Hi, a rental firm wants a self-driving indoor robot with its own cart. It collects the cart at one workstation, takes it to the next and leaves it there. They'd take 300 sets a year and hire them out by the week, so the sets will get bumped, leaned on and run by people with ten minutes' training. A parked cart has to stay put, yet one person must be able to push it by hand. If a robot dies with a cart attached, staff must get the cart free without power. Site crews should be able to change batteries and worn or broken parts with hand tools.

The numbers: 105 kg on the cart, on a surface of at least 500 x 450 mm, no more than 550 mm off the floor. Robot and cart together: at most 1.0 m long, 1.2 m wide and 120 kg empty, because of their stations and van ramps. At least 1.2 m/s fully loaded, and 15 hours a charge at 120 W average. Level dry floors with edges up to 3 mm, IP20. Protective stops to PL d, and the whole thing has to pass ISO 3691-4. It charges at the dock they already own: two sprung contacts side by side, 40 mm apart, which meet ours 30 mm above the floor and give 20 A. They also want controls that a standing person can reach, and room for an A3 sign.

Aim for a build cost of 14,000 euros, with no more than 60,000 euros in tooling. We do our own machining, welding and assembly, and have the usual suppliers for castings, mouldings, extrusions, sheet and tube work, formed plastics, printing, springs, circuit boards and coatings.

The designer's answer:

**1. What a full cart asks of the robot**

I budget 86 kg for the robot and 23 kg for the cart, so a full set is 214 kg. Accelerating at 0.5 m/s² takes 107 N, and rolling at 2% takes 42 N: 149 N in all. A stop puts up to 128 N through the coupling (section 4). People will also lean on whatever sticks out.

**2. The cart goes over the robot**

A cart behind the robot leaves only 550 mm of the 1.0 m for the vehicle and its hitch, and it folds when backed. So the robot drives under the cart. Lifting the cart would improve grip, but needs a guided lift for 128 kg, or 1,256 N. Towing leaves that weight on the cart's own castors.

The 550 mm deck limit keeps the stack low. Both motors lie in line with the wheels under the main plate, with the battery above them. The base is 383 mm high and the deck's top comes out at 482 mm.

**3. Wheels that keep their grip**

Four unsprung swivel castors set the base's height. Fixed drive wheels would lose contact on a 3 mm edge, so each sits on a sprung swing arm. The spring gives 98 N at 228 mm from the pivot. That is 98 × 228 / 140 = 160 N at the tyre, and the drive's own 6 kg brings it to about 215 N.

The pivot is 140 mm behind the axle and 66 mm high, so braking adds 66/140 = 0.47 of its force to the tyre load. Each motor's 0.5 N m brake gives 0.5 × 20 / 0.1 = 100 N at its tyre. Brakes of 1 N m would stop with 400 N in all and lift the rear castors of a robot without a cart, which stay down up to 267 N at least. A full brake stop needs a friction of 100 / (215 + 47) = 0.38. With the pivot ahead of the wheel it would need 100 / (215 − 47) = 0.60, which a dusty floor may not give.

Each 0.64 N m motor drives through 20:1. At 90% efficiency that is 11.5 N m, or 230 N for the pair on 200 mm wheels, against the 149 N needed. At 2,580 rpm the robot does 1.35 m/s. The gearbox is rated at 40 N m against a 34 N m peak. Its outer output bearing sees about 0.6 kN in a brake stop, because the wheel's middle overhangs it by 10 mm. A sideways skid of 150 N at the tread adds 150 × 100 / 9 = 1.7 kN, since the two bearings stand only 9 mm apart. A bearing of this size takes about 6 kN.

**4. A coupling that stays shut without power**

An electromagnet would drop the cart in a power cut. Instead, a spring raises a steel pawl into a window in the cart's plate, and a worm motor with an eccentric withdraws it. At mid-stroke the spring gives about 295 N at 55 mm. That is 385 N at the eccentric, or 2.3 N m on its 6 mm throw before friction. With friction I estimate 3.8 N m at most. The motor is rated at 3.5 and peaks at 5, so this needs testing.

Two acetal guides form a V that centres the cart and pushes it. The pawl holds it in a stop: 128 N at the motors' 1 m/s² (section 7), or 200 N of braking × 128/214 = 120 N with the wheel brakes. With a dead robot, a hand lever at the right lifts the pawl's tail.

The cart's plate runs 10.7 mm above the skids. I allow about 4 mm of that for the loaded cart's sag, which leaves room for a 3 mm edge.

**5. A parked cart brakes itself**

In each rear leg a spring presses a pin on to the castor's tread with about 61 N. The rising pawl lifts a lever that pulls both pins off by cable, so the brakes stay on until the cart is latched. A handle at the cart's front does the same while somebody holds it.

**6. One post for controls and scanners**

The post stands at the rear and leaves three sides of the deck open, or two once the cart has a push bar at its front. Its crossbar carries two scanners that watch upright planes about 90 mm outside the cart's frame. They stick out furthest, so each has an aluminium guard, and their leads run inside the crossbar, where nothing can snag them. Leaning on a crossbar end tips the robot over its tyre at about 844 × 0.218 / 0.212 = 868 N, which is 373 N m on the post. In 63.5 x 3 tube that gives 53 MPa at the tooling holes under the crossbar, with the struts ignored. Welded 6061 stands about 115 MPa. The bore also takes eight cables.

**7. Stopping before contact**

A PL d safety scanner looks out through a slot in the nose. The motors brake at 1 m/s², which takes 1.35² / 2 = 0.91 m, inside a 1.3 m field. The other 0.39 m, or 0.29 s at full speed, must cover response time and the scanner's tolerance, which are still to be added up. Two contactors then cut the power to the drives, the latch motor and the brake coils, so that the wheel brakes close. The stop button and a sprung bumper start the same stop. A loss of power closes the brakes at once, and their 200 N stop a full set in 214 × 1.35² / (2 × 200) = 0.98 m.

**8. Light plates and cheap tools**

Deck, main plate and top plate weigh about 22 kg in aluminium. Steel of equal stiffness would weigh about twice that and take the set past 120 kg. At 300 a year, injection moulds for covers this size would eat the tooling budget, so the covers are vacuum-formed.

**Making**
- Main, top, coupling and cart plates: laser-cut 6061, drilled and tapped in jigs. Of their holes, only the main plate's dowel holes are reamed.
- Battery tunnel and scanner hanger: folded 5052, 3.04 mm.
- Cart frame: stainless tube, bent at 76.2 mm radius, coped and welded.
- Eight covers and the sonar panel: 3 mm ABS. None wraps round more than half a turn, so each comes straight off its mould.
- Skids, guides and runners: routed acetal.
- Pawl and eccentric: steel, induction-hardened at the pawl's nose and the eccentric's rising flank. Their shafts are hardened and ground.
- Bought: drives, castors, battery, scanners, controllers, switches and screen.

**Assembly and service**
1. Fit castor legs, bumper and low scanner to the main plate.
2. Build each drive on the bench and screw it up underneath.
3. Add battery tunnel, electronics and harness. The drives' leads hang in slack loops.
4. Fit castors and floor plate, then slide in the battery and clamp it.
5. Hang computer, safety controller and safety scanner under the top plate and screw it on.
6. Cycle the latch on its plate, then bolt it down.
7. Hang the covers; bolt on the welded post and add its scanners and panel.
8. Build the cart and latch it.

The side covers pull off their magnets by hand. The battery comes out once the rear cover is pulled off, the door behind it unlocked and two thumb screws undone. At 24 kg it takes two people to lift. A drive needs the floor plate off (four screws and two charging leads), then four screws and three leads of its own.

**Check**
- 105 kg: met by calculation for a load near the middle, missed for one over a front corner. The deck tubes reach 120 MPa at their mid-length holes if the deck takes nothing; 304 yields at 205. The same load at the front edge bends each leg of the front hoop with 515 × 0.363 = 187 N m, or 176 MPa, and the side rails reach about 190 MPa. A load centred over one corner puts about 950 N on a castor, so the cart's are rated for 120 kg, or 1,177 N; 80 kg ones would stand only 785 N. At the front such a load bends the hoop's leg past its yield. Front hoop and rails need 38.1 x 3 tube: 1,030 × 0.363 / 2.69 = 139 MPa. The thicker hoop must sit about 6 mm lower to clear the deck, with the docking target notched under it, and the joints with the 25.4 mm tubes are to be worked out.
- Deck: 570 x 544 mm at 482 mm, met.
- Size: 905 x 1,080 mm, or 933 mm long with the cart's front castors swung forward, met. Mass: 109 kg, or about 118 with the changes, to be weighed: 2.8 for the thicker tube, 1.2 for the scanner and a guessed 5 for push bar, feet and the rest.
- Speed: 1.35 m/s, met by calculation.
- 15 hours: 25.6 V × 90 Ah / 120 W = 19.2 h, met. A 72 Ah battery would give 15.4 h, and only while new and run right down. Aged to 80%, ours holds those 72 Ah and must be run right down too, so the capacity at which to replace it is to be tested.
- 3 mm edges: to be tested. Two loaded cart castors need about 228 N from standstill, almost the whole rated pull. Driving takes load off the tyres, so that pull also needs a friction of 114 / (215 − 54) = 0.71. The changes add about 6 kg to the cart, which makes it 228 × 134 / 128 = 239 N, and the robot's own rear castors meet the edge together with the cart's. So after a stop at an edge the robot backs off 0.3 m and takes a run. At 0.5 m/s² it reaches 0.55 m/s, which gives a full set 214 × 0.55² / 2 = 32 J, where lifting two loaded castors by 3 mm takes about 2 J.
- IP20: missed. The scanner slot is 32 mm high and the interface board has no case. A 12.5 mm ball passes the slot, so board and bare terminals need covers, whose openings for the leads are to be worked out.
- PL d and ISO 3691-4: to be assessed, and missed at the rear. The safety field leaves it uncovered, so the safety controller holds reversing to 0.3 m/s. Reversing still needs a second safety scanner at the tail, on a bracket that comes off for a battery change. Its clearance at the dock is to be checked. The bumper's 5 mm stroke cannot absorb a full-speed stop, so the assessment must show that the scanner protects people without it, or the nose needs a deeper, soft bumper.
- Dock: contacts 40 mm apart at 30 mm, with a 25 A fuse, met. The dock's voltage must suit a lithium battery, and the buyer has yet to be asked for it.
- Parked cart, hand push and powerless release: provided; holding force and the lever's estimated 50 to 60 N to be tested.
- Hand-tool service: provided; times to be tested.
- Ten minutes' training: not shown. Latching, unlatching and stopping take one button each; a trial with new users must show whether that is enough.
- Panel controls between 1.1 and 1.3 m, and an A3 sign on the panel: met. The unlatch lever and the cart's handle miss a standing person's reach: they lie below 0.5 m, so people must bend for them. The lever needs a grip about 1 m up on the post, and the cart a push bar as high, with the brake grip on it; how both grips pull is to be worked out. Whether somebody leaning on that bar tips an empty parked cart is to be tested.
- Cost and tooling: not costed, so neither 14,000 nor 60,000 euros is shown; both need a priced parts and tool list before release. Formed covers, laser-cut plates and towing instead of lifting serve them.

Weak spots: without a cart, a side push of about 45 N at the panel rocks the robot on its springs, and 844 × 0.218 / 1.2 = 153 N tips it. Feet just off the floor must widen its stance; reach and post load are to be worked out. So is tipping backward, as the panel stands behind the rear castors.

Open points, not yet in the model:
- Holding up release: feet, cart frame, push bar, tail scanner, covers, grips.

design.py (build123d, millimetres) builds the pieces and their assembly, and ends with product, the parts list, where each made piece names the folder of its shop programs. Its other words: bodies: what moves as one, the first standing still; joins: how the copies of a body hold; joints: a tree, each at 0 in the pose drawn; stops: copies that meet at the end of a range; couples: gears, screws, belts and cables; followers: pushed along until they touch; rolls: how it runs on the floor; springs: their two ends; cables: drawn only; order: each copy with the way it comes from, and how far; show: about six seconds of the product at work; along: threaded on before the wire is fixed; carries: the load of its use; yearly: how many are made in a year; spec: the ratings, loads, sizes and flows of such a product; drives: what moves each axis; tools: tool points with their payload; unit: two parts of one bought reducer or screw; tolerances: datums, sizes and fits that matter, by piece. Part 1 of 5:

FILE: design.py
"""Autonomous mobile robot that drives under a cart, latches on to it and tows it.

x to the right, y forward, z up. The origin lies on the floor under the drive axle; the post is at the rear.
Pieces that the robot has only once are drawn about this origin.
"""
import math
from functools import cache

from build123d import *


# ---- Stock and threads
THIN, STEEL, SHEET, LIGHT_PLATE, PLATE, HALF_INCH, THICK_PLATE, BAR = 1.9, 2.66, 3.04, 6.35, 9.53, 12.7, 15.88, 19.05
SKIN_SHEET, SKID_T, INCH = 1.52, 4.76, 25.4
CLEAR = {3: 3.4, 4: 4.5, 5: 5.5, 6: 6.6, 8: 9, 10: 11}
PITCH = {3: 0.5, 4: 0.7, 5: 0.8, 6: 1, 8: 1.25, 10: 1.5, 12: 1.75}
SINK = 2.24  # ISO 10642 head over its thread
CLINCH = {4: (5.4, 7.9, 2), 6: (8.7, 11, 4)}  # shank, body, height
STANDOFF_D, STANDOFF_L, STUD_L = 4.2, 10, 15
LOCK_NUT, THIN_NUT = (4, 7, 5), (5, 8, 2.5)  # ISO 10511, ISO 4035: thread, flats, height
WASHER, SPRING_PIN = (12, 6.4, 1.6), (3, 12, 0.6)  # ISO 7089; ISO 8752: diameter, length, wall
RIVET_D, RIVET_HOLE = 4.8, 4.9
DOWEL_FIT = 0.03  # dowel holes are reamed so much under where they grip, and over where they slip
TUBE_PLAY = 0.3  # all round a spigot in a raw tube's bore
LEAD_IN = 0.5
EDGE_BREAK = 0.3  # milled on the cut edges that a hand meets, where the piece is not tumbled
SIDES = (-1, 1)

# ---- Skin of the base: arcs in plan, drawn in at the hem and at the shoulder
HALF_WIDTH, TAIL, NOSE, BUMPER_NOSE = 240, -345, 335, 350
TAIL_R, CREASE_R, FLANK_R, CORNER_R = 520, 40, 300, 70
CREASE_ANGLE, CORNER_Y = 20.5, 212
HEM, TOP, WALL, SEAM = 62, 383, 3, 1
HEM_KNEE, HEM_TUCK, TAPER_Z, TAPER, SHOULDER_Z, SHOULDER, SHOULDER_R, BLEND_R = 105, 4, 300, 7, 377, 45, 14, 300
BAND_Z, DOOR_X = 339, 127  # seams of the rear covers
SIDE_SEAM = ((-212, HEM), (-232, 210), (-203, BAND_Z))  # y, z
FRONT_SEAM_Y, BUMPER_SEAM = 238, 12
RIM_NOTCH_X = 105  # the loaded cart's target passes here
NOTCH_X, NOTCH_Z, NOTCH_SLOPE = 92, 76, 12
SLOT_Z, SLOT_END = (196, 228), 92  # the safety laser looks out here
LOW_SLOT = (220, 20)
SONAR_X, SONAR_Z, SONAR_WINDOW, SONAR_PANEL, SONAR_SUNK = (-90, -30, 30, 90), 360, 18, (224, 26), 1
SONAR_BODY = (24, 20, 8)
DISC_Z, DISC_D, DISC_BORE, DISC_T, DISC_CAP_D, DISC_CAP_T = 212, 215, 168, 8, 188, 2
DISC_SCREW_R, LIGHT_BOARD_D, LIGHT_SCREW_R, LIGHT_LEAD_R, LIGHT_LEAD_D = 89, 160, 55, 45, 9
BOARD_T, RIB_T = 1.6, 3
MAGNET_D, MAGNET_T, DOOR_MAGNET_T, BOND = 15, 5, 15, 0.1
MAGNET_Z, COVER_POST_W, COVER_POST_TOP, COVER_POST_Y, COVER_POST_ANGLE = (180, 270), 30, 282, 116, 67
COVER_FOOT, COVER_FOOT_HOLES = 46, (20, 36)
CLIP_LEG, CLIP_MAGNET, CLIP_HOLES, CLIP_ANGLES = 27, 16, (22, 36), (16.5, 158)

# ---- Chassis
GROUND_CLEARANCE, SKIRT_H = 35, 26
SKIRT_X, WHEEL_GAP, FLAP_H = 232, 104, 50  # the skirt is open beside each wheel, where a flap comes off with the side cover
REAR_SKIRT = ((75, -336.5), (191, -304), (SKIRT_X, -205), (SKIRT_X, -WHEEL_GAP)), (450, 35, 200, 0)  # right half: corners and their radii
NOSE_SKIRT = ((SKIRT_X, WHEEL_GAP), (SKIRT_X, 256), (78, 342)), (0, 60, 240)
MAIN_Z, MAIN_INSET, TOP_INSET = 146, 10, 22
MAIN_TOP = MAIN_Z + PLATE
TOP_FACE = TOP - LIGHT_PLATE
TOP_Z = TOP_FACE - PLATE
FLOOR_TOP = GROUND_CLEARANCE + LIGHT_PLATE
PILLAR_L = MAIN_Z - FLOOR_TOP
FLOOR_PILLARS = [(s * 85, e * 130) for s in SIDES for e in SIDES]
FLOOR_SPINE, FLOOR_WAIST, FLOOR_ARM = 65, 126, (116, 146)
WHEEL_NOTCH, ARM_NOTCH = (170, 101), (133, 70, 56)  # x, y
HARNESS_SLOT, DRIVE_SLOT, CHARGING_SLOT = (60, 20), (166, 153), (-172, -200)
TUNNEL_X, TUNNEL_Y, TUNNEL_FLANGE = 104, (-311, 182), 27
TUNNEL_FOOT_X, TUNNEL_HEAD_X, TUNNEL_SCREWS_Y = 121, 89, (-280, -190, -20, 160)
ROOF_Z, ROOF_Y, ROOF_FLANGE, ROOF_RIVETS_Y, ROOF_RIVET_Z = 333, (-280, 130), 25, (-255, -165, -30, 105), 350
WAY, WAY_AT, ROOF_NOTCH = (80, 20), (-94, 344.5), (92, 10)  # the leads from above leave by the right wall
BULKHEAD_Y, BULKHEAD_Z, BULKHEAD_RIVET_Y, BULKHEAD_RIVETS_Z = 154, (163, 328), 172, (185, 305)
CASTOR_X, CASTORS_Y, CASTOR_LEG_D = 137, (-242, 218), 38.1
BASE_CASTOR = dict(wheel=75, tread=25, height=100, trail=30, head=44, stem=10)
CASTOR_STEM_L, CASTOR_CUP, CASTOR_SHEET, CASTOR_AXLE, CASTOR_KING = 25, 5, 2.5, 8, 12
CONTACT_X, CONTACT_Y, CONTACT_D, CONTACT_H, CONTACT_HOLE = 20, -270, 25.4, 11, 12
LUG, LUG_TUBE, LUG_BARREL = (23, 10, 1.7), 5.5, 8  # ring terminal, 6 mm2
CONTACT_BLOCK, CONTACT_WINDOW, CONTACT_SCREW_X, CONTACT_WASHER = (120, 44), (78, 36), 50, (18, 6.4, 1.6)
SPEAKER_AT, SPEAKER_W, SPEAKER_CUT, SPEAKER_PITCH, SPEAKER_DEEP = (188, 205), 52, 48, 42, 32

# ---- Battery and its door
BATTERY_W, BATTERY_H, BATTERY_L, BATTERY_GRIP = 197, 172, 410, (50, 35, 290)  # grip: half width, reach, height
# Acetal runners on walls and roof hold the battery within 0.75, and four rubber stops end its travel. The socket floats further than that, and carries no load
RUNNER_X, RUNNER_Z, RUNNER_Y, RUNNER_SCREWS_Y = 70, 180, (120, -180), (-145, -20, 100)
BATTERY_STOP, BATTERY_STOPS = (20, 17, 3), (80, 60)
BATTERY_Y = (BULKHEAD_Y - BATTERY_STOP[2] - BATTERY_L, BULKHEAD_Y - BATTERY_STOP[2])
SOCKET, SOCKET_Z, SOCKET_SCREW_X, SOCKET_FLANGE, SOCKET_POLE_X, SOCKET_POLE_L = (60, 26), 255, 43, 4.7, 15, 12
SOCKET_NOSE, SOCKET_RECESS, SOCKET_LEAD_IN, SOCKET_FLOAT, SOCKET_SPACER, SOCKET_WASHER = 12, 15, 2, 1.75, (8, 4.3, 5), (16, 4.3, 1.2)
CLAMP, CLAMP_SCREW, CLAMP_PAD, PAD_SQUEEZE = (150, 48, 32), (55, 30), (60, 20, 6), 1.8
CLAMP_Y = BATTERY_Y[0] - CLAMP_PAD[2] + PAD_SQUEEZE
THUMB_HEAD, THUMB_COLLAR, THUMB_L = (24, 5), (12, 10), 12
DOOR_WING, DOOR_HALF, DOOR_TOP, DOOR_TAB, DOOR_TAB_X = 10, 118, 332, (20, 8), 22
DOOR_R = TAIL_R - WALL - BOND - DOOR_MAGNET_T
LOCK_Z, LOCK_ALONG, LOCK_D, LOCK_FLAT, LOCK_L, LOCK_CAM = 225, -6, 19, 16, 16, (35, 16, 2)

# ---- Drive and suspension
WHEEL_D, WHEEL_W, TRACK, RATIO = 200, 50, 400, 20
AXLE_Z = WHEEL_D / 2
# The arms lead from a low pivot: braking presses the tyres down, and driving does not jack up the nose
ARM_X, ARM_R, ARM_BOSS_R, PIVOT_Y, PIVOT_Z = 137, 62, 20, -140, 66
SWING = (-2.9, 4.1)  # 7 down and 10 up at the wheel: the short droop ends the body's pitch and roll early
ARM_MID = ARM_X + BAR / 2
GEAR_PILOT, GEAR_FLANGE, GEAR_FLANGE_T, GEAR_BARREL, GEAR_SCREW_R = 80, 116, 8, 92, 52
GEAR_BACK, GEAR_FRONT, HUB_FACE, GEAR_RING = -21, 44, 56, 66  # from the gearbox's seat
OUTPUT_BEARING, OUTPUT_BEARINGS_Z, SEAL_T = (50, 65, 7), (21, 30), 5  # 6810-2RS
INPUT_BEARING, INPUT_BEARING_Z, INPUT_PLAY, INPUT_RING, INPUT_HUB = (20, 32, 7), -14, 0.05, (23, 1.2), 22  # 6804-2RS, and its retaining ring DIN 471
HUB_PILOT, HUB_SCREW_R, HUB_WEB, HUB_SUNK, HUB_RIM, HUB_ROOM = 40, 29, 10, 4, 164, 150
WHEEL_IN = TRACK / 2 - WHEEL_W / 2 - ARM_X - BAR
MOTOR_W, MOTOR_L, MOTOR_SCREW_R, MOTOR_FLANGE, MOTOR_PILOT, STATOR_D, ROTOR_D, ROTOR_L = 60, 73, 35, 7, 50, 50, 30, 42
MOTOR_SHAFT, MOTOR_STUB, MOTOR_TAIL, SUN_D = 11, 14, 8, 16
MOTOR_KEY, KEY_PROUD, KEYWAY_DEEP, STUB_PLAY, INPUT_MOUTH = (4, 8), 1.5, 1.8, 0.02, 4  # DIN 6885 A 4 x 4 x 8 in an 11 h6 shaft, which slips into the gearbox's hub
MOTOR_BACK = GEAR_BACK - MOTOR_L
BRAKE_D, BRAKE_L, BRAKE_SCREW_R, BRAKE_DISC, BRAKE_PLATE, BRAKE_HUB = 56, 29, 24, 5, 3, 14
ENCODER_D, ENCODER_L, ENCODER_FLANGE = 38, 14, 3
PIVOT_D, PIVOT_SEAT, PIVOT_COLLAR, PIVOT_SPACE, PIVOT_PLAY = 16, 20, 25.4, 5, 0.2
JOURNAL_D, PRESSED_D, PIVOT_SHOULDER = PIVOT_D - 0.04, PIVOT_SEAT + 0.05, BAR / 2 + PIVOT_SPACE
BUSH_D, BUSH_L, BUSH_FLANGE, BUSH_FLANGE_T = 22, 16, 28, 3
BLOCK_W, BLOCK_HEAD, BLOCK_SCREW_Y, BLOCK_DOWEL_Y, BLOCK_FILLET = 34, (72, 12), 29, 13, 6.5
DOWEL_D, DOWEL_L, DOWEL_IN, DOWEL_POSITION = 5, 16, 10, 0.04
BLOCK_FACE = BAR / 2 + PIVOT_SPACE + PIVOT_PLAY + BUSH_FLANGE_T  # from the arm's middle
SPRING_Y, SPRING_SEAT_Z, SPRING_NOTCH, ARM_TAIL_Z = 88, 76, 36, 58
SEAT_D, SEAT_T, SEAT_SPIGOT, SEAT_H, SEAT_BORE, SEAT_SUNK = 28.575, 3, 19.5, 15, 11, 4
RIDE_SPRING = dict(wire=2.5, outer=26, active_coils=11, free_length=100, fitted_length=MAIN_Z - SPRING_SEAT_Z - 2 * SEAT_T)
BUFFER_Y, BUFFER_D, BUFFER_H, BUFFER_STUD, ARM_END_Y = 128, 20, 15, 6, 139
BUFFER_TRAVEL = [round((BUFFER_Y - PIVOT_Y + BUFFER_D / 2) * math.tan(math.radians(abs(a))) - 0.3, 1) for a in SWING]

# ---- Bumper
BUMPER_TRAVEL, BUMPER_BAR_Y, BUMPER_BAR_X, BUMPER_RELIEF = 5, 300, 125, (38, 328)
BUMPER_ROD_X, BUMPER_ROD_Z, BUMPER_ROD_D, BUMPER_ROD_L, ROD_SLOT_H, ROD_SLOTS = 58, 134.5, 10, 100, 10.2, (16.4, 10.9)  # slots: rear, front
GUIDE_L, GUIDE_EAR, GUIDE_X, GUIDE_SPINE_X, GUIDE_SCREWS = 79, 12, (44, 87), 70, ((78.5, 210), (78.5, 284))
GUIDE_Y = BUMPER_BAR_Y - BUMPER_ROD_L
BUMPER_SPRING = dict(wire=1, outer=13.5, active_coils=5, free_length=31, fitted_length=BUMPER_ROD_L - GUIDE_L)
SWITCH, SWITCH_HOLES, SWITCH_PLUNGER, SWITCH_AT = (27.8, 15.9, 10.3), ((-11.1, 5.15), (11.1, -5.15)), (6.3, 10.75), (142.5, 272)  # V3 size
SWITCH_HINGE, SWITCH_LEVER, SWITCH_BLADE, SWITCH_TILT, SWITCH_SWING = (-11.5, 8.2, SWITCH[2] / 2), 50, (0.65, 0.5, 4.4), 6.9, 6.8
# At rest the head of a trip screw holds each pair of switches shut, set one turn past their click; 2 to 3.5 of the bumper's stroke lets them open
SWITCH_HELD, TRIP_X, TRIP_HEAD, TRIP_L, TRIP_LUG = 6, 99, (20, 4), 16, (12, 269)  # lug: width, end

# ---- Lasers
LASER_W, LASER_BODY, LASER_H, LASER_SCAN, LASER_HOOD = 60, 43, 86, 62.5, (50, 38)
LASER_HOLES, LASER_LEAD, LASER_LEAD_D, LASER_GLAND = ((-21, 0), (21, 0)), (0, -15), 17, (12, 3)  # the hole passes the lead's M12 plug, 15 across
LOW_LASER_Y, COUPLING_LASER_Y, SAFETY_LASER_Y = 288, 222, 268
SAFETY_LASER, SAFETY_BODY, SAFETY_HOOD, SAFETY_HOLES = (102, 106, 152), 100, (94, 76), (40, 25)
SAFETY_SOCKET = (-25, -40)  # y, z of one on each side
HANGER_Z, HANGER_X, HANGER_Y, HANGER_EAR, HANGER_SCREWS = 327, 58, (192, 301), 88, (76, (208, 280))

# ---- Controller: cased units on the tunnel's walls and under the top plate, behind the covers that pull off
WALL_X, EAR, EAR_T, GROMMET_WALL, GROMMET_LIP = TUNNEL_X + SHEET, 14, 3, 1.5, 2
STUD, M12, HEADER, COAX = (11, 0, 9), (12, 0, 9), (16, 10, 6), (6.35, 0, 9)  # sockets: across, width if square, height
# Each unit: length, width, height, half the pitch of its holes across it, and its sockets
AMPLIFIER = dict(size=(104, 76, 34), holes=26, sockets={"Power": (-34, 18, HEADER), "Motor": (34, -18, HEADER), "Encoder": (34, 18, HEADER), "Safety": (0, 0, HEADER), "Brake": (0, 22, HEADER), "Bus": (-34, -18, HEADER)})
CONTACTOR = dict(size=(56, 52, 62), holes=0, sockets={"In": (-17, -14, STUD), "Out": (17, -14, STUD), "Coil": (-14, 6, HEADER), "Auxiliary": (14, 6, HEADER)})
FUSE = dict(size=(64, 30, 28), holes=0, sockets={"In": (15, 0, STUD), "Out": (-15, 0, STUD)})  # a MIDI fuse, ISO 8820-5, on studs 30 apart
DIODE = dict(size=(60, 36, 26), holes=0, sockets={"In": (-18, 0, STUD), "Out": (18, 0, STUD)})
DISTRIBUTION = dict(size=(140, 64, 38), holes=20, sockets={
    **{name: (55 - 22 * k, 18, STUD) for k, name in enumerate(("Plus", "Minus", "Drives", "Contactor", "Charge plus", "Charge minus"))},
    **{name: (55 - 22 * k, -16, HEADER) for k, name in enumerate(("Left amplifier", "Right amplifier", "Safety", "Computer", "Network", "Board"))}})
NETWORK = dict(size=(190, 62, 36), holes=20, sockets={name: (75 - 30 * (k // 2), 13 - 26 * (k % 2), M12) for k, name in enumerate((
    "Computer", "Safety scanner", "Coupling scanner", "Low scanner", "Supply", "Right scanner", "Camera", "Screen", "Rear scanner", "Left scanner"))})
COMPUTER = dict(size=(150, 100, 48), holes=30, sockets={name: (24 * (k // 2) - 52, 30 * (k % 2) - 4, kind) for k, (name, kind) in enumerate((
    ("Left antenna", COAX), ("Right antenna", COAX), ("Board", HEADER), ("Network", M12), ("Right amplifier", HEADER), ("Right speaker", HEADER),
    ("Left amplifier", HEADER), ("Left speaker", HEADER), ("Supply", HEADER)))})
SAFETY_UNIT = dict(size=(150, 100, 45), holes=30, sockets={name: (24 * (k // 2) - 52, 4 - 30 * (k % 2), HEADER) for k, name in enumerate((
    "Contactor 1", "Contactor 2", "Supply", "Left amplifier", "Left bumper", "Right bumper", "Right amplifier", "Board", "Scanner"))})
AMPLIFIER_AT, CONTACTORS_AT, FUSE_AT, DIODE_AT, DISTRIBUTION_AT, NETWORK_AT = (90, 246), ((-126, 226), (-36, 226)), (10, 310), (-222, 226), (-130, 296), (-95, 296)  # y, z on a wall
HUNG_AT = (162, 140)  # x, y of computer and safety controller: the top plate takes their heat
INTERFACE_AT, INTERFACE_BOARD, INTERFACE_HOLES = (-95, 225), (126, 70), (58, 30)
INTERFACE_PLUGS = {"Panel": (-38, 26), "Sonar": (-16, 26), "Pawl sensor": (-3, 26), "Cart sensor": (9, 26), "Latch motor": (21, 26), "Left light": (34, 26), "Right light": (46, 26),
                   "Supply": (-46, -26), "Contactors": (-33, -26), "Amplifiers": (-23, -26), "Left brake": (-13, -26), "Right brake": (-4, -26), "Safety": (12, -26), "Computer": (32, -26), "Battery": (46, -26)}

# ---- Coupling and latch
RISER_H, RISER_L, RISER_SCREWS, COUPLING_Y = INCH, 340, 140, 1
COUPLING_X = RISER_L / 2 + BAR
COUPLING_Z = TOP_FACE + RISER_H
COUPLING_TOP = COUPLING_Z + PLATE
BAY = ((58, -115), (58, 184), (35, 184), (35, 257))  # half of the opening for latch and scanner
# Skids, scanner and lowered pawl stay 10.6 under the cart's plate: 4.2 for the loaded cart's sag, 5 for a sill, and the rest for its welding
SKID_X, SKID_W, SKID_Y, SKID_SCREWS_Y, SKID_WEAR, SKID_RAMP = 48, 20, (-98, 168), (-80, 25, 130), 1, (24, 3.5)  # they meet the plate only if the robot pitches
PAWL_Y, PAWL_Z, PAWL_R, PAWL_RISE, PAWL_TOP, PAWL_TAIL, PAWL_HUB_R, PAWL_DROP = 40, 388, 105, 53, 14, (80, -8, -1), 12, 17.8
PAWL_PIN, PAWL_PIN_HEAD, PAWL_BUSH, PAWL_BUSH_L, PAWL_SPRING_Y, PAWL_BELLY, PAWL_SEAT = 10, 12, 14, 10, -55, -1, (36, 6.5)
BUSH_PLAY = 0.04  # ground off the pin and the shaft that run in the latch's bushes
PAWL_SLOT, TAIL_SLOT, PAWL_SLOT_W, LATCH_PLAY = (-66, 5), (74, 136), 15, 2  # slots: y from, y to
LATCH_W, LATCH_H, LATCH_Y, LATCH_FLOOR, LATCH_GAP = 44.45, 63.5, (-48, 138), 348.5, 13.3
LATCH_SCREWS = [(s * 14.5, y) for s in SIDES for y in (-40, 22, 100)]
SPRING_POCKET, POCKET_FLOOR = 30, 341
PAWL_SPRING = dict(wire=3.2, outer=29, active_coils=7, free_length=79, fitted_length=PAWL_Z + PAWL_SEAT[1] - POCKET_FLOOR)
CAM_R, CAM_THROW, CAM_Y, SET_SCREW, SET_SCREW_L = 15, 6, 82, 5, 10
CAM_Z = PAWL_Z + PAWL_TAIL[1] - CAM_R + CAM_THROW
CAM_BUSH, CAM_SHAFT_L, CAM_SHAFT_FLAT, CAM_SHAFT_RELIEF = (15, 13, 10), 41, (5.7, 7), (9, 17)  # flat: height, length
DRIVE_PLAY = 0.1  # all round the motor's shaft, in the cam's
WORM_BOX, WORM_END, WORM_CAN, WORM_BOSS, WORM_SHAFT, WORM_FLAT, WORM_OUT, WORM_WHEEL = (58, 40, 33), 18, (31.5, 52), 13, 8, 7, 15, (24, 8)
WORM_HOLES, WORM_GRIP, WORM_ACCESS = [(u, v) for u in (-35, 13) for v in (-15, 15)], 7, 8.5
HAND_ROD, HAND_BORE = 7.938, 8.2  # of the unlatch lever and the cart's hand release
UNLATCH_Y, UNLATCH_GRIP, FINGER, FINGER_AT = 128, (205, 70), (18, 7, 4), -36  # grip: x, length; finger: reach, hub, corners
FINGER_HOLLOW = (40, 4)  # slope of its sides, radius of its root
UNLATCH_Z = TOP_FACE + RISER_H / 2
UNLATCH_DIP = math.asin((RISER_H - HAND_ROD) / 2 / UNLATCH_GRIP[1])  # the handle's end lies on the top plate, to the rear or to the front
UNLATCH_SWING = round(180 + 2 * math.degrees(UNLATCH_DIP), 1)
UNLATCH_LINE = [(1 - LATCH_W / 2, UNLATCH_Y, UNLATCH_Z), (UNLATCH_GRIP[0], UNLATCH_Y, UNLATCH_Z),
                (UNLATCH_GRIP[0], UNLATCH_Y - UNLATCH_GRIP[1] * math.cos(UNLATCH_DIP), UNLATCH_Z - UNLATCH_GRIP[1] * math.sin(UNLATCH_DIP))]
SENSOR_D, SENSOR_L, SENSOR_GAP, PAWL_SENSOR, CART_SENSOR = 8, 30, 1, (6, 381), (30, -99)
TONGUE = ((70, -105), (115, 110), (115, 257))  # half of the cart's plate
TONGUE_Z, TONGUE_PLAY, TONGUE_SCREWS = 427, 0.3, [(s * x, y) for s in SIDES for x, y in ((62, 50), (90, 225))]
TONGUE_TOP, TONGUE_NOTCH = TONGUE_Z + PLATE, 32  # clear of the coupling scanner's window
TONGUE_WINDOW, TONGUE_BEVEL = 48, 2
VEE_X, VEE_Y, VEE_HOOK, VEE_FLARE, VEE_SCREWS = 150, (-132, 140), 52, (80, 138), ((125, -105), (130, 50))

# ---- Post and crossbar
POST_D, POST_WALL, POST_Y, POST_TOP, POST_KNEE, POST_BEND, POST_BEND_R = 63.5, 3, -415, 1126, 505, 56, 127
POST_BORE = POST_D - 2 * POST_WALL
PLUG_H, PLUG_COLLAR, PLUG_BORE, PLUG_SCREW_R = 20, 5, 28, 22
POST_FOOT_Y = POST_Y + (POST_KNEE - TOP) * math.tan(math.radians(POST_BEND))
POST_RUN = round((POST_KNEE - TOP) / math.cos(math.radians(POST_BEND)) + POST_D / 2 * math.tan(math.radians(POST_BEND)) + 3)  # from the knee to the sawn end
POST_LINE = [(0, POST_Y, POST_TOP - PLUG_COLLAR), (0, POST_Y, POST_KNEE), (0, POST_Y + POST_RUN * math.sin(math.radians(POST_BEND)), POST_KNEE - POST_RUN * math.cos(math.radians(POST_BEND)))]
POST_PLATE_Y = COUPLING_Y - RISER_L / 2 - SEAM
POST_SCREWS = [(s * x, y) for s in SIDES for x, y in ((67, -290), (154, -234), (154, -196), (48, -186))]
POST_WAY = (44, 80)
CROSSBAR_Z, CROSSBAR_X, CROSSBAR_EAR, CROSSBAR_WAY, CROSSBAR_SCREW_X = 617, 430, 10, 25, 421
STRUT_D, STRUT_WALL, STRUT_FOOT, STRUT_TOP_X = 12.7, 1.5, (168, -274), 135
ANCHOR_SLEEVE, ANCHOR_HOLE, TOOLING_DROP = (9.525, 1.5), 9.6, 24
ANCHOR_Z, REAR_LEAD_Z = 657, 583
FLANGE_D, FLANGE_CONE, FLANGE_T, FLANGE_STEP, FLANGE_SPIGOT, FLANGE_BORE = 100, 10, 8, 76, 20, 50
GUARD_H, GUARD_WALL, GUARD_CAP, GUARD_SLOT, GUARD_SPINE, GUARD_NOTCH, GUARD_NOTCH_R = 92, 4, 5, 26, 88, 115, 16
GUARD_LIP, GUARD_SCREW_R, GUARD_ANGLES = 7, 46.5, (0, 90, 180)
MASK_T = 2
GUARD_LIP_H = LASER_BODY + MASK_T
REAR_LASER_Y, REAR_LASER_Z, SHELF_NECK = -505, 622, 64

# ---- Operator panel
PANEL_X = 177
PANEL_LINE = ((-460, POST_TOP), (-460, 1171), (-397, 1285), (-318, 1285), (-318, 1243), (-381, POST_TOP))  # y, z
PANEL_PLAY, PANEL_SCREWS_X, PANEL_SCREW_Z, TRAY_LIP = 0.2, (-155, 0, 155), 1134, 22
SCREEN_AT, SCREEN_WINDOW = (0, -2), (162, 96)
SCREEN_BODY, SCREEN_STUDS, SCREEN_EAR = (176, 108, 20), (97, 30), 3
STOP_AT, STOP_DISC, STOP_DISC_T, STOP_D, STOP_HOLE = (-141, 36), 44, 1, 22, 22.3
BUTTON_D, BUTTON_HOLE = 16, 16.2
BUTTON_DEEP, BUTTON_TRAVEL, STOP_DEEP, STOP_TRAVEL, CAMERA_DEEP = 26, 1.5, 45, 4, 40
BUTTONS = {"Latch": (-130, -14), "Unlatch": (-130, -41), "Brake release": (130, 38), "On": (130, 12), "Off": (130, -14), "Key": (130, -41)}
LAMP_AT, LAMP_D = (92, 50), 5
LEGEND_X, LEGEND_W, LEGEND_FOOT, LEGEND_TOPS = 138, 42, -59, (5, 59)  # the overlays round both groups of buttons
FITTINGS_Y, BEACON_X, BEACON_D, BEACON_H, MAST_X, MAST_H, CAMERA_CAP = -353, 78, 56, 32, -80, 126, 4
ANTENNA_X, ANTENNA_D, ANTENNA_TOP, ANTENNA_STUD = 155, 9, 1394, 6
HANDLE_FEET, HANDLE_D, HANDLE_OUT, HANDLE_R = ((-363, 1263), (-426, 1152)), 7.938, 30, 12
HANDLE_SPAN = math.dist(*HANDLE_FEET)
HANDLE_LINE = [(0, 0, 0), (0, 0, HANDLE_OUT), (HANDLE_SPAN, 0, HANDLE_OUT), (HANDLE_SPAN, 0, 0)]
SIGN, SIGN_T, SIGN_TOP, SIGN_SCREW_X, SIGN_SCREW_Z, SIGN_WASHER = (420, 297), 5, 1298, 120, 1256, (12, 4.3, 1)  # A3
PANEL_BOARD, PANEL_BOARD_HOLES = (100, 56), (45, 23)
PANEL_PLUGS = {"Stop": (-28, 18), "Lamp": (-6, 18), "Beacon": (6, 18), "Brake release": (21, 18), "On": (32, 18),
               "Latch": (-34, -18), "Unlatch": (-23, -18), "Harness": (-1, -18), "Key": (21, -18), "Off": (32, -18)}

# ---- Cart
TUBE_D, TUBE_WALL, TUBE_R, TUBE_EAR = 25.4, 3, 76.2, 5
TUBE_BORE = TUBE_D - 2 * TUBE_WALL
CART_X, CART_REAR, CART_FRONT, CART_Z, RAIL_Z, RAIL_END = 405, -240, 308, 457, 155, 333
HOOP_FOOT_Y, HOOP_KNEE_Z, FRONT_CASTOR_Y, DECK_TUBE_X = -55, 282, 292, 278
CART_SWIVEL = (-25, -10, 0, 0)
CART_CASTOR = dict(wheel=100, tread=28, height=122, trail=36, head=50, stem=12)
DECK_X, DECK_Y = 285, (-240, 304)
DECK_Z = CART_Z + TUBE_D / 2
DECK_SCREWS_Y, DECK_SLEEVE, DECK_SLEEVE_L, DECK_HOLE = (-195, 34, 263), (7.938, 1.5), TUBE_D - TUBE_WALL, 8
BRACKET_Z, BRACKET_X, BRACKET_SIDE, BRACKET_RETURN, BRACKET_PITCH = (130, 297), 338, 22, (386, -190), 145
BAND_CLAMP_Z, BAND_CLAMP, FORK_BRIDGE = 308, (9, 0.7), (46, 7)  # the band round each rear leg; the hood over a braked wheel: reach, lip
SOCKET_COLLAR, SOCKET_L, SOCKET_BORE, SOCKET_DEEP, SOCKET_THREAD, SOCKET_FUNNEL, SHEATH_SEAT = 4, 90, 10.2, 74, 28, 17, 9
BOSS_L, BOSS_COLLAR, BOSS_D = 48, 18, 19
# A brake pin clears its tread by 3 and bites in the next 2. The lever is free for 2 more and then tips the release cam aside, so the spring still bears on a soft or worn tread
PIN_D, PIN_TIP, PIN_ROUND, PIN_COLLAR, PIN_COLLAR_Z, PIN_COLLAR_H, PIN_TRAVEL = 6, 89.6, 1.8, 9.525, 156, 6, 5
BRAKE_SPRING = dict(wire=1.4, outer=9.6, active_coils=18, free_length=55, fitted_length=CART_CASTOR["height"] + SOCKET_DEEP - PIN_COLLAR_Z - PIN_COLLAR_H)
LEVER_Y, LEVER_TOE, LEVER_ARM, LEVER_TAIL, LEVER_CABLE, LEVER_HUB_R, LEVER_SWING, LEVER_OVER = -7, (31, 43), (2.5, 12.5), 20, 19, 7, 15, 7
LEVER_PIN, LEVER_PIN_L = 8, 10
LEVER_POST, LEVER_POST_END, LEVER_POST_SCREWS = (BAR, 42, 15.875), 8, (11, 26)  # end and screws from the pivot
LEVER_POST_X, LEVER_Z = (LEVER_PIN_L + BAR) / 2 + WASHER[2], TONGUE_TOP + LEVER_POST[2] / 2
CABLE_STOP, CABLE_STOP_Y, CABLE_PAIR, CABLE_STOP_SCREWS, BOWDEN_D, WIRE_D, HOOP_ENTRY_X, HOOP_ENTRY_D = (46, 15.875, 31.75), -97, 7, 16, 5, 1.6, 35, 14
RELEASE_X, RELEASE_CAM, RELEASE_GRIP, PUNCH_HOLE = 14, (15, 3.5, 7), (345, 100), 6  # cam: reach, tips, hub; grip: y, length
RELEASE_Y = LEVER_Y + LEVER_TAIL
RELEASE_SWING = round(math.degrees(math.asin((DECK_Z - CART_Z - RELEASE_CAM[1]) / RELEASE_CAM[0])), 1)
RELEASE_BLOCK_Y = RELEASE_Y + (PLATE + CABLE_STOP[1]) / 2 + 0.5
RELEASE_LINE = [(RELEASE_X, RELEASE_Y - PLATE / 2 - 1, CART_Z), (RELEASE_X, RELEASE_GRIP[0], CART_Z), (RELEASE_X, RELEASE_GRIP[0], CART_Z - RELEASE_GRIP[1])]
RELEASE_PINS_Y = (RELEASE_Y, CART_FRONT + (TUBE_D + SPRING_PIN[0]) / 2)
ADJUSTER_L, ADJUSTER_OUT, ADJUSTER_HEAD, ADJUSTER_SOCKET, EYE = 25, 10, (8, 10), 6, (9, 22, 2.4)
TARGET_X, TARGET_VEE, TARGET_Z, TARGET_SCREW_X = 92, (55, 32), (387, 443), 78
LEG_FOOT = CART_CASTOR["height"] + SOCKET_COLLAR
REAR_HOOP = [(-CART_X, CART_REAR, LEG_FOOT), (-CART_X, CART_REAR, CART_Z), (CART_X, CART_REAR, CART_Z), (CART_X, CART_REAR, LEG_FOOT)]
HOOP_SIDE = [(HOOP_FOOT_Y, RAIL_Z + TUBE_EAR), (HOOP_FOOT_Y, HOOP_KNEE_Z), (CART_FRONT, CART_Z)]
FRONT_HOOP = [*[(-CART_X, y, z) for y, z in HOOP_SIDE], *[(CART_X, y, z) for y, z in HOOP_SIDE[::-1]]]
DECK_SCREWS = [(s * DECK_TUBE_X, y) for s in SIDES for y in DECK_SCREWS_Y]
CABLE_Z = LEVER_Z + LEVER_CABLE
LEVER_POST_HOLES = [(LEVER_POST_X, LEVER_Y - y) for y in LEVER_POST_SCREWS]
CABLE_STOP_HOLES, RELEASE_BLOCK_HOLES = ([(x + s * CABLE_STOP_SCREWS, y) for s in SIDES] for x, y in ((0, CABLE_STOP_Y), (RELEASE_X, RELEASE_BLOCK_Y)))

# ---- Screws: standard, thread, length
SCREWS = {
    "Castor leg screw": ("ISO10642", 10, 25), "Pillar screw": ("ISO10642", 6, 20), "Floor screw": ("ISO10642", 6, 16),
    "Skid screw": ("ISO10642", 4, 12), "Tunnel foot screw": ("ISO7380", 6, 12), "Top plate screw": ("ISO10642", 6, 20),
    "Cover post screw": ("ISO7380", 5, 10), "Pivot block screw": ("ISO4762", 6, 20), "Spring seat screw": ("ISO4762", 6, 20),
    "Gearbox screw": ("ISO4762", 6, 20), "Wheel screw": ("ISO4762", 6, 16), "Motor screw": ("ISO4762", 4, 16),
    "Brake screw": ("ISO4762", 3, 40), "Bumper guide screw": ("ISO4762", 5, 30), "Switch screw": ("ISO4762", 3, 30),
    "Speaker screw": ("ISO7380", 3, 8), "Laser screw": ("ISO4762", 3, 12), "Sunk laser screw": ("ISO10642", 3, 8),
    "Safety laser screw": ("ISO7380", 5, 12), "Hanger screw": ("ISO7380", 5, 12), "Contact screw": ("ISO4762", 6, 12),
    "Contact block screw": ("ISO10642", 6, 20), "Module screw": ("ISO7380", 4, 12),
    "Board screw": ("ISO7380", 3, 8), "Light board screw": ("ISO7380", 3, 8), "Light ring screw": ("ISO7380", 3, 10),
    "Coupling screw": ("ISO7380", 6, 45), "Latch screw": ("ISO10642", 5, 20), "Vee screw": ("ISO10642", 6, 35),
    "Worm motor screw": ("ISO4762", 4, 12), "Runner screw": ("ISO10642", 4, 10), "Post plate screw": ("ISO10642", 6, 16),
    "Flange screw": ("ISO7380", 3, 8), "Guard screw": ("ISO4762", 3, 16), "Anchor bolt": ("ISO4762", 6, 70),
    "Plug screw": ("ISO7380", 5, 12), "Panel screw": ("ISO7380", 3, 6), "Sign screw": ("ISO7380", 4, 16),
    "Handle screw": ("ISO7380", 4, 10), "Deck screw": ("ISO7380", 4, 30), "Cart plate screw": ("ISO10642", 6, 50),
    "Target screw": ("ISO7380", 4, 8), "Brake mount screw": ("ISO10642", 5, 20), "Cable eye screw": ("ISO4762", 4, 20), "Low laser screw": ("ISO4762", 3, 16),
    "Leg bracket screw": ("ISO7380", 3, 4),
}

# ---- Drawing aids
UP, DOWN = (Align.CENTER, Align.CENTER, Align.MIN), (Align.CENTER, Align.CENTER, Align.MAX)
X, Y, Z = Vector(1, 0, 0), Vector(0, 1, 0), Vector(0, 0, 1)
FAR = 600


def sin(a):
    return math.sin(math.radians(a))


def cos(a):
    return math.cos(math.radians(a))


def tan(a):
    return math.tan(math.radians(a))


def at(point, z=Z, x=None):
    """A place at point whose own z points along z."""
    return Location(Plane(origin=point, x_dir=x, z_dir=z))


def level(z):
    return Plane.XY.offset(z)


def across(y):
    """Upright sketch plane at y, drawn in x and z; it faces the rear."""
    return Plane.XZ.offset(-y)


def on(points, z, way=Z):
    return [at((x, y, z), way) for x, y in points]


def ring(r, angles, z=0, way=Z):
    return on([(r * cos(a), r * sin(a)) for a in angles], z, way)


def corners(x, y, centre=(0, 0)):
    return [(centre[0] + s * x, centre[1] + e * y) for s in SIDES for e in SIDES]


def both(half):
    """A right half, and its mirror image run backward."""
    return [*half, *[(-x, y) for x, y in half[::-1] if x]]


def run(points, radii, closed=False):
    """Straights through points, with a radius at each corner."""
    points = [Vector(p) for p in points]
    radii = radii if isinstance(radii, (list, tuple)) else [radii] * len(points)
    knees = []
    for k, (p, r) in enumerate(zip(points, radii)):
        if not r or not closed and k in (0, len(points) - 1):
            knees.append((p, None, p))
            continue
        a, b = (points[k - 1] - p).normalized(), (points[(k + 1) % len(points)] - p).normalized()
        half = a.get_angle(b) / 2
        knees.append((p + a * (r / tan(half)), p + (a + b).normalized() * (r / sin(half) - r), p + b * (r / tan(half))))
    edges = []
    for k, (start, middle, end) in enumerate(knees):
        if middle is not None:
            edges.append(Edge.make_three_point_arc(start, middle, end))
        onward = knees[(k + 1) % len(knees)][0]
        if (closed or k < len(knees) - 1) and (onward - end).length > 1e-6:
            edges.append(Edge.make_line(end, onward))
    return edges


def outline(points, radii=0):
    """A flat shape with rounded corners."""
    face = Face(Wire(run(points, radii, closed=True)))
    return face if face.normal_at().Z > 0 else -face


def turns(points):
    """1 where the line turns left, -1 where it turns right, 0 at its ends."""
    p = [Vector(q) for q in points]
    return [0, *[math.copysign(1, (b - a).cross(c - b).Z) for a, b, c in zip(p, p[1:], p[2:])], 0]


def beside(points, radii, gap):
    """The parallel line, gap to the left."""
    p = [Vector(q) for q in points]
    left = [Z.cross(b - a).normalized() for a, b in zip(p, p[1:])]
    moved = [q + (a + b) * (gap / (1 + a.dot(b))) for q, a, b in zip(p, [left[0], *left], [*left, left[-1]])]
    return [(q.X, q.Y) for q in moved], [r and r - gap * way for r, way in zip(radii, turns(points))]


def folded(points, t, radii=None):
    """Section of bent sheet: one face runs through points, the metal lies to the left, and the inside radius is t."""
    radii = radii or [(2 * t if way > 0 else t) * abs(way) for way in turns(points)]
    other, other_radii = beside(points, radii, t)
    return outline([*points, *other[::-1]], [*radii, *other_radii[::-1]])


def hole(d, depth, places):
    with Locations(*places):
        Cylinder(d / 2, depth, align=DOWN, mode=Mode.SUBTRACT)


def drilled(d, depth, places):
    """A blind hole that ends in the drill's point."""
    hole(d, depth, places)
    with Locations(*places), Locations((0, 0, -depth)):
        Cone(0, d / 2, d / 2 / tan(59), align=DOWN, mode=Mode.SUBTRACT)


def tapped(m, depth, places, pitches=2):
    """A blind thread, with the tap drill running on past it."""
    hole(m, depth, places)
    drilled(round(m - PITCH[m], 1), depth + pitches * PITCH[m], places)


def sunk(m, depth, places, deeper=0):
    """Clearance hole with the countersink of an ISO 10642 head."""
    rim = round(SINK * m + 0.05, 1) / 2 + deeper
    hole(CLEAR[m], depth, places)
    with Locations(*places):
        Cone(0, rim, rim, align=DOWN, mode=Mode.SUBTRACT)


def turned(points):
    """A half section, radius against height, ready to revolve about z."""
    return Plane.XZ * outline(points)


def tube_section(path, d, wall):
    place = Plane(origin=path @ 0, z_dir=path % 0)
    return place * Face(Wire.make_circle(d / 2), [Wire.make_circle(d / 2 - wall)] if wall else [])


# ---- The skin
def polar(centre, r, angle):
    """Angles in plan count from the rear, round by the right."""
    return centre[0] + r * sin(angle), centre[1] - r * cos(angle)


def radial(centre, r, angle, z):
    """A place on an arc of the plan, with its x pointing outward."""
    return Location((*polar(centre, r, angle), z), (0, 0, angle - 90))


TAIL_CENTRE = (0, TAIL + TAIL_R)
CREASE_CENTRE = polar(TAIL_CENTRE, TAIL_R - CREASE_R, CREASE_ANGLE)
FLANK_ANGLE = math.degrees(math.asin((CREASE_CENTRE[0] + FLANK_R - HALF_WIDTH) / (FLANK_R - CREASE_R)))
FLANK_CENTRE = polar(CREASE_CENTRE, CREASE_R - FLANK_R, FLANK_ANGLE)
CORNER_CENTRE = (HALF_WIDTH - CORNER_R, CORNER_Y)


def nose_arc(nose):
    """Centre and radius of the arc that runs from corner to corner through the nose."""
    rise = nose - CORNER_Y
    r = (CORNER_CENTRE[0] ** 2 + rise**2 - CORNER_R**2) / (2 * (rise - CORNER_R))
    return (0, nose - r), r


def plan(inset, nose):
    """The base seen from above."""
    centre, nose_r = nose_arc(nose)
    nose_angle = 180 - math.degrees(math.asin(CORNER_CENTRE[0] / (nose_r - CORNER_R)))

    def arc(c, r, a, b):
        return Edge.make_three_point_arc(*[polar(c, r - inset, t) for t in (a, (a + b) / 2, b)])

    side = [Edge.make_line((HALF_WIDTH - inset, FLANK_CENTRE[1]), (HALF_WIDTH - inset, CORNER_Y)),
            arc(CREASE_CENTRE, CREASE_R, CREASE_ANGLE, FLANK_ANGLE), arc(FLANK_CENTRE, FLANK_R, FLANK_ANGLE, 90),
            arc(CORNER_CENTRE, CORNER_R, 90, nose_angle)]
    return Wire([*side, *[e.mirror(Plane.YZ) for e in side],
                 arc(TAIL_CENTRE, TAIL_R, -CREASE_ANGLE, CREASE_ANGLE), arc(centre, nose_r, nose_angle, 360 - nose_angle)])


def plan_face(inset, nose):
    face = Face(plan(inset, nose))
    return face if face.normal_at().Z > 0 else -face


@cache
def hull(inset, nose=NOSE):
    """The solid body of the base, inset below its outer skin. It runs on past hem and top, where the covers are trimmed."""
    low, high, core = GROUND_CLEARANCE, TOP + 11, CREASE_R - 4
    shoulder = -(SHOULDER_Z - TAPER_Z) * tan(TAPER)
    line = [(-(HEM_KNEE - low) * tan(HEM_TUCK), low), (0, HEM_KNEE), (0, TAPER_Z), (shoulder, SHOULDER_Z), (shoulder - (high - SHOULDER_Z) * tan(SHOULDER), high)]
    points, radii = beside(line, [0, BLEND_R, BLEND_R, SHOULDER_R, 0], inset)
    bottom, top = points[0][1], points[-1][1]
    section = across(0) * Pos(HALF_WIDTH, 0) * outline([*points, (-core, top), (-core, bottom)], [*radii, 0, 0])
    with BuildPart() as body:
        add(Solid.sweep(Pos(0, FLANK_CENTRE[1], 0) * section, plan(0, nose)))
        extrude(level(bottom) * plan_face(core - 1, nose), top - bottom)
    return body.part


@cache
def skin(nose=NOSE, sunk_by=0):
    return hull(sunk_by, nose) - hull(sunk_by + WALL, nose)


def side_seam(shift):
    return [(y + shift, z) for y, z in SIDE_SEAM]


# ---- Places that several pieces share
def along_face(a, b):
    """The middle of a sloping face of the panel that runs from a up to b: x across, y up the slope, z toward the operator."""
    a, b = Vector(0, *a), Vector(0, *b)
    return at((a + b) / 2, X.cross(b - a), X)


def on_wall(side, place):
    """On the outside of a tunnel wall, with x forward."""
    return at((side * WALL_X, *place), side * X, Y)


def feet(kind):
    return sorted(set(corners(kind["size"][0] / 2 + EAR / 2, kind["holes"])))


UNITS = {"Left amplifier": (AMPLIFIER, on_wall(-1, AMPLIFIER_AT)), **{f"Contactor {k + 1}": (CONTACTOR, on_wall(-1, place)) for k, place in enumerate(CONTACTORS_AT)},
         "Fuse": (FUSE, on_wall(-1, FUSE_AT)), "Diode": (DIODE, on_wall(-1, DIODE_AT)), "Distribution": (DISTRIBUTION, on_wall(-1, DISTRIBUTION_AT)),
         "Right amplifier": (AMPLIFIER, on_wall(1, AMPLIFIER_AT)), "Network": (NETWORK, on_wall(1, NETWORK_AT)),
         **{name: (kind, at((s * HUNG_AT[0], HUNG_AT[1], TOP_Z), -Z, Y)) for s, name, kind in zip(SIDES, ("Safety", "Computer"), (SAFETY_UNIT, COMPUTER))}}
UNIT_FEET = [place * Pos(p) for kind, place in UNITS.values() for p in feet(kind)]
WALL_FEET = {s: [p for p in UNIT_FEET if s * p.z_axis.direction.X > 0.5] for s in SIDES}
HUNG_FEET = [p for p in UNIT_FEET if p.z_axis.direction.Z < -0.5]
MAGNET_INSET = WALL + BOND + MAGNET_T
COVER_POSTS = [*[radial((s * FLANK_CENTRE[0], FLANK_CENTRE[1]), FLANK_R - MAGNET_INSET, s * COVER_POST_ANGLE, MAIN_TOP) for s in SIDES],
               *[Location((x, y, MAIN_TOP), (0, 0, 0 if x > 0 else 180)) for x, y in corners(HALF_WIDTH - MAGNET_INSET, COVER_POST_Y)]]
CLIP_INSET = (TOP_Z - TAPER_Z) * tan(TAPER) + MAGNET_INSET / cos(TAPER)
CLIPS = [radial(centre, r - CLIP_INSET, s * angle, TOP_Z) for (centre, r), angle in zip(((TAIL_CENTRE, TAIL_R), nose_arc(NOSE)), CLIP_ANGLES) for s in SIDES]
COVER_POST_HOLES = [p * Pos(-x, 0, 0) for p in COVER_POSTS for x in COVER_FOOT_HOLES]
CLIP_SEATS = [p * at((-x, 0, 0), -Z) for p in CLIPS for x in CLIP_HOLES]
DOOR_WINGS = [radial(TAIL_CENTRE, DOOR_R, s * DOOR_WING, 0) for s in SIDES]
DOOR_Y = TAIL_CENTRE[1] - DOOR_R
LOCK = DOOR_WINGS[1] * at((0, LOCK_ALONG, LOCK_Z), X, Y)
DISCS = [at((s * (HALF_WIDTH + BOND), 0, DISC_Z), s * X, Z) for s in SIDES]  # on a film of sealing tape that is left as a gap
DISC_ANGLES, LIGHT_ANGLES = (60, 180, 300), (60, 180, 300)
CASTORS = [(s * CASTOR_X, y) for s in SIDES for y in CASTORS_Y]
DRIVES = [at((s * (ARM_X + BAR), 0, AXLE_Z), s * X, s * Z) * Rot(0, 0, 180) for s in SIDES]  # z outboard, y forward

GEAR_ANGLES, HUB_ANGLES, MOTOR_ANGLES, BRAKE_ANGLES = range(0, 360, 60), range(0, 360, 72), range(45, 360, 90), (30, 150, 270)
BLOCKS = [at((s * ARM_MID + e * BLOCK_FACE, PIVOT_Y, PIVOT_Z), -e * X, e * Y * -1) for s in SIDES for e in SIDES]  # z toward the arm, y up
BLOCK_SCREWS, BLOCK_DOWELS = ([(s * ARM_MID + e * (BLOCK_FACE + BAR / 2), PIVOT_Y + k * y) for s in SIDES for e in SIDES for k in SIDES] for y in (BLOCK_SCREW_Y, BLOCK_DOWEL_Y))
SWITCHES = [at((s * SWITCH_AT[0], SWITCH_AT[1], MAIN_Z - (k + (s > 0)) * SWITCH[2]), s * Z, -s * X) for s in SIDES for k in (0, 1)]  # levers inboard, to the rear
SWITCH_SCREWS = [(s * (SWITCH_AT[0] - x), SWITCH_AT[1] - y) for s in SIDES for x, y in SWITCH_HOLES]
TRIP_SEATS = [at((s * TRIP_X, TRIP_LUG[1], BUMPER_ROD_Z), -Y) for s in SIDES]
HARNESS_SLOTS = [*[(s * DRIVE_SLOT[0], DRIVE_SLOT[1]) for s in SIDES], CHARGING_SLOT]
CLAMP_SCREWS = [(s * CLAMP_SCREW[0], CLAMP_Y - CLAMP_SCREW[1]) for s in SIDES]
SKID_SCREWS = [(s * SKID_X, y) for s in SIDES for y in SKID_SCREWS_Y]
RUNNERS = [at(point, way, Y.cross(way)) for point, way in (((-TUNNEL_X, 0, RUNNER_Z), X), *[((s * RUNNER_X, 0, ROOF_Z), -Z) for s in SIDES], ((TUNNEL_X, 0, RUNNER_Z), -X))]
RUNNER_NUTS = [[p * at((0, y, -SHEET), -Z) for y in RUNNER_SCREWS_Y] for p in RUNNERS]
SOCKET_STUDS = [at((s * SOCKET_SCREW_X, BULKHEAD_Y, SOCKET_Z), Y) for s in SIDES]
SPEAKERS = [at((s * SPEAKER_AT[0], SPEAKER_AT[1], MAIN_Z), -Z, X) for s in SIDES]
SPEAKER_SCREWS = [p * Pos(e * SPEAKER_PITCH / 2, e * SPEAKER_PITCH / 2, 0) for p in SPEAKERS for e in SIDES]
LOW_LASER = at((0, LOW_LASER_Y, MAIN_Z), -Z, -X)
COUPLING_LASER = Pos(0, COUPLING_LASER_Y, HANGER_Z + SHEET)
REAR_LASER = at((0, REAR_LASER_Y, REAR_LASER_Z), Z, -X)
SIDE_LASERS = [at((s * (CROSSBAR_X + FLANGE_CONE + FLANGE_T), POST_Y, CROSSBAR_Z), s * X, -s * Z) for s in SIDES]  # blind side to the rear
HANGER_HOLES = [(s * HANGER_SCREWS[0], y) for s in SIDES for y in HANGER_SCREWS[1]]
WAY_PLACE = at((TUNNEL_X, *WAY_AT), X, Y)
INTERFACE = at((TUNNEL_X + STANDOFF_L, *INTERFACE_AT), X, Y)
RISERS = [Pos(0, COUPLING_Y - (RISER_L - BAR) / 2, TOP_FACE), *[Location((s * (COUPLING_X - BAR / 2), COUPLING_Y, TOP_FACE), (0, 0, 90)) for s in SIDES]]
RISER_HOLES = [p * Pos(e * RISER_SCREWS, 0, 0) for p in RISERS for e in SIDES]
WORM = at((-LATCH_W / 2, CAM_Y, CAM_Z), X, -Y)
FACE = along_face(PANEL_LINE[1], PANEL_LINE[2])
SLANT = along_face(PANEL_LINE[5], PANEL_LINE[4])
FACING, SLANTED = FACE.z_axis.direction, SLANT.z_axis.direction
PANEL_TOP, PANEL_REAR, PANEL_FRONT = PANEL_LINE[2][1], PANEL_LINE[0][0], PANEL_LINE[3][0]
LEAD_HOLE = at((0, POST_Y - POST_D / 2, REAR_LEAD_Z), -Y)
HOOP_ENTRIES = [at((s * HOOP_ENTRY_X, CART_REAR + TUBE_D / 2, CART_Z), Y) for s in SIDES]
ADJUSTER_SEATS = [at((s * CABLE_PAIR, CABLE_STOP_Y - CABLE_STOP[1] / 2, CABLE_Z), -Y) for s in SIDES]
BRACKET_HOLES = [at((s * CART_X, CART_REAR - TUBE_D / 2, (sum(BRACKET_Z) + e * BRACKET_PITCH) / 2), -Y) for s in SIDES for e in SIDES]
PLUG_ANGLES = range(45, 360, 90)
FLANGE_ANGLES = range(0, 360, 90)


def strut_axis(side):
    """Foot of a strut on the post plate, and the way up to the crossbar's axis."""
    foot = Vector(side * STRUT_FOOT[0], STRUT_FOOT[1], TOP)
    return foot, Vector(side * STRUT_TOP_X, POST_Y, CROSSBAR_Z) - foot


STRUT_L = round(strut_axis(1)[1].length - POST_BORE / 2 + 3)
STRUT_MITRE = strut_axis(1)[1].get_angle(Z)


# ---- Covers, thermoformed
def make_rear_top_cover():
    with BuildPart() as cover:
        add(skin())
        extrude(Plane.YZ * outline([(-FAR, BAND_Z + SEAM / 2), (SIDE_SEAM[2][0] - SEAM, BAND_Z + SEAM / 2), (SIDE_SEAM[2][0] - SEAM, TOP), (-FAR, TOP)]), FAR, both=True, mode=Mode.INTERSECT)
        with BuildSketch(across(0)):
            with Locations((0, SONAR_Z)):
                RectangleRounded(*SONAR_PANEL, 6)
        extrude(amount=FAR, mode=Mode.SUBTRACT)
    return cover.part


def make_sonar_panel():
    with BuildPart() as panel:
        add(skin(NOSE, SONAR_SUNK))
        with BuildSketch(across(0)):
            with Locations((0, SONAR_Z)):
                RectangleRounded(SONAR_PANEL[0] - 2 * BOND, SONAR_PANEL[1] - 2 * BOND, 6)
            with Locations(*[(x, SONAR_Z) for x in SONAR_X]):
                RectangleRounded(SONAR_WINDOW, SONAR_WINDOW, 5, mode=Mode.SUBTRACT)
        extrude(amount=FAR, mode=Mode.INTERSECT)
    return panel.part


def make_door_cover():
    edge, top = DOOR_X - SEAM / 2, BAND_Z - SEAM / 2
    with BuildPart() as cover:
        add(skin())
        shape = outline(both([(NOTCH_X, NOTCH_Z), (NOTCH_X + NOTCH_SLOPE, HEM), (edge, HEM), (edge, top)]), [8, 0, 0, 0, 0, 0, 0, 8])
        extrude(across(0) * shape, FAR, mode=Mode.INTERSECT)  # the notch clears the charging dock
    return cover.part


def make_right_corner_cover():
    seam, top = side_seam(-SEAM), BAND_Z - SEAM / 2
    with BuildPart() as cover:
        add(skin())
        with BuildSketch(Plane.YZ.offset(DOOR_X + SEAM / 2)):
            with BuildLine():
                ThreePointArc(*seam)
                Polyline(seam[2], (-FAR, BAND_Z), (-FAR, HEM), seam[0])
            make_face()
            split(bisect_by=Plane.XZ.offset(-top), keep=Keep.TOP)
        extrude(amount=FAR, mode=Mode.INTERSECT)
    return cover.part


def make_left_corner_cover():
    return mirror(make_right_corner_cover(), Plane.YZ)


def make_right_side_cover():
    low, high = SLOT_Z
    with BuildPart() as cover:
        add(skin())
        with BuildSketch(Plane.YZ):
            with BuildLine():
                ThreePointArc(*SIDE_SEAM)
                Polyline(SIDE_SEAM[2], (SIDE_SEAM[2][0], TOP), (FRONT_SEAM_Y, TOP), (FRONT_SEAM_Y, HEM), SIDE_SEAM[0])
            make_face()
            with Locations((SLOT_END, low)):
                RectangleRounded(FAR, high - low, 6, align=Align.MIN, mode=Mode.SUBTRACT)
        extrude(amount=FAR, mode=Mode.INTERSECT)
        hole(CLEAR[3], 2 * WALL, [DISCS[1] * p for p in ring(DISC_SCREW_R, DISC_ANGLES) + ring(LIGHT_SCREW_R, LIGHT_ANGLES)])
        hole(LIGHT_LEAD_D, 2 * WALL, [DISCS[1] * Pos(LIGHT_LEAD_R, 0)])
    return cover.part


def make_left_side_cover():
    return mirror(make_right_side_cover(), Plane.YZ)


def make_front_cover():
    with BuildPart() as cover:
        add(skin())
        with Locations((0, FRONT_SEAM_Y + SEAM, SLOT_Z[1])):
            Box(FAR, FAR, TOP - SLOT_Z[1], align=(Align.CENTER, Align.MIN, Align.MIN), mode=Mode.INTERSECT)
        with BuildSketch(across(0)):
            with Locations((0, TOP_FACE)):
                RectangleRounded(2 * RIM_NOTCH_X, SLOT_Z[1] - SLOT_Z[0], 6, align=(Align.CENTER, Align.MIN))
        extrude(amount=-FAR, mode=Mode.SUBTRACT)
    return cover.part


def make_bumper_cover():
    with BuildPart() as cover:
        add(skin(BUMPER_NOSE))
        with Locations((0, FRONT_SEAM_Y + BUMPER_SEAM, HEM)):
            Box(FAR, FAR, SLOT_Z[0] - HEM, align=(Align.CENTER, Align.MIN, Align.MIN), mode=Mode.INTERSECT)
        with BuildSketch(across(0)):
            with Locations((0, MAIN_Z - LASER_SCAN)):
                SlotOverall(*LOW_SLOT)
        extrude(amount=-FAR, mode=Mode.SUBTRACT)
    return cover.part


def slot_rib(nose, z):
    """A black rib that stiffens a front cover and lines the laser's slot."""
    with BuildPart() as rib:
        with BuildSketch(level(z)):
            add(plan_face(WALL + BOND, nose))
            with Locations((0, FRONT_SEAM_Y + BUMPER_SEAM + RIB_T)):
                Rectangle(FAR, FAR, align=(Align.CENTER, Align.MIN), mode=Mode.INTERSECT)
            with Locations((0, SAFETY_LASER_Y - 20)):
                RectangleRounded(SAFETY_LASER[0] + 10, SAFETY_LASER[1] + 45, 12, mode=Mode.SUBTRACT)
        extrude(amount=RIB_T)
    return rib.part


def make_slot_roof():
    return slot_rib(NOSE, SLOT_Z[1])


def make_slot_floor():
    return slot_rib(BUMPER_NOSE, SLOT_Z[0] - RIB_T)


def make_wheel_flap():
    with BuildPart() as flap:
        with BuildSketch():
            RectangleRounded(2 * (WHEEL_GAP - SEAM), FLAP_H, 1, align=(Align.CENTER, Align.MIN))
        extrude(amount=-RIB_T)
    return flap.part
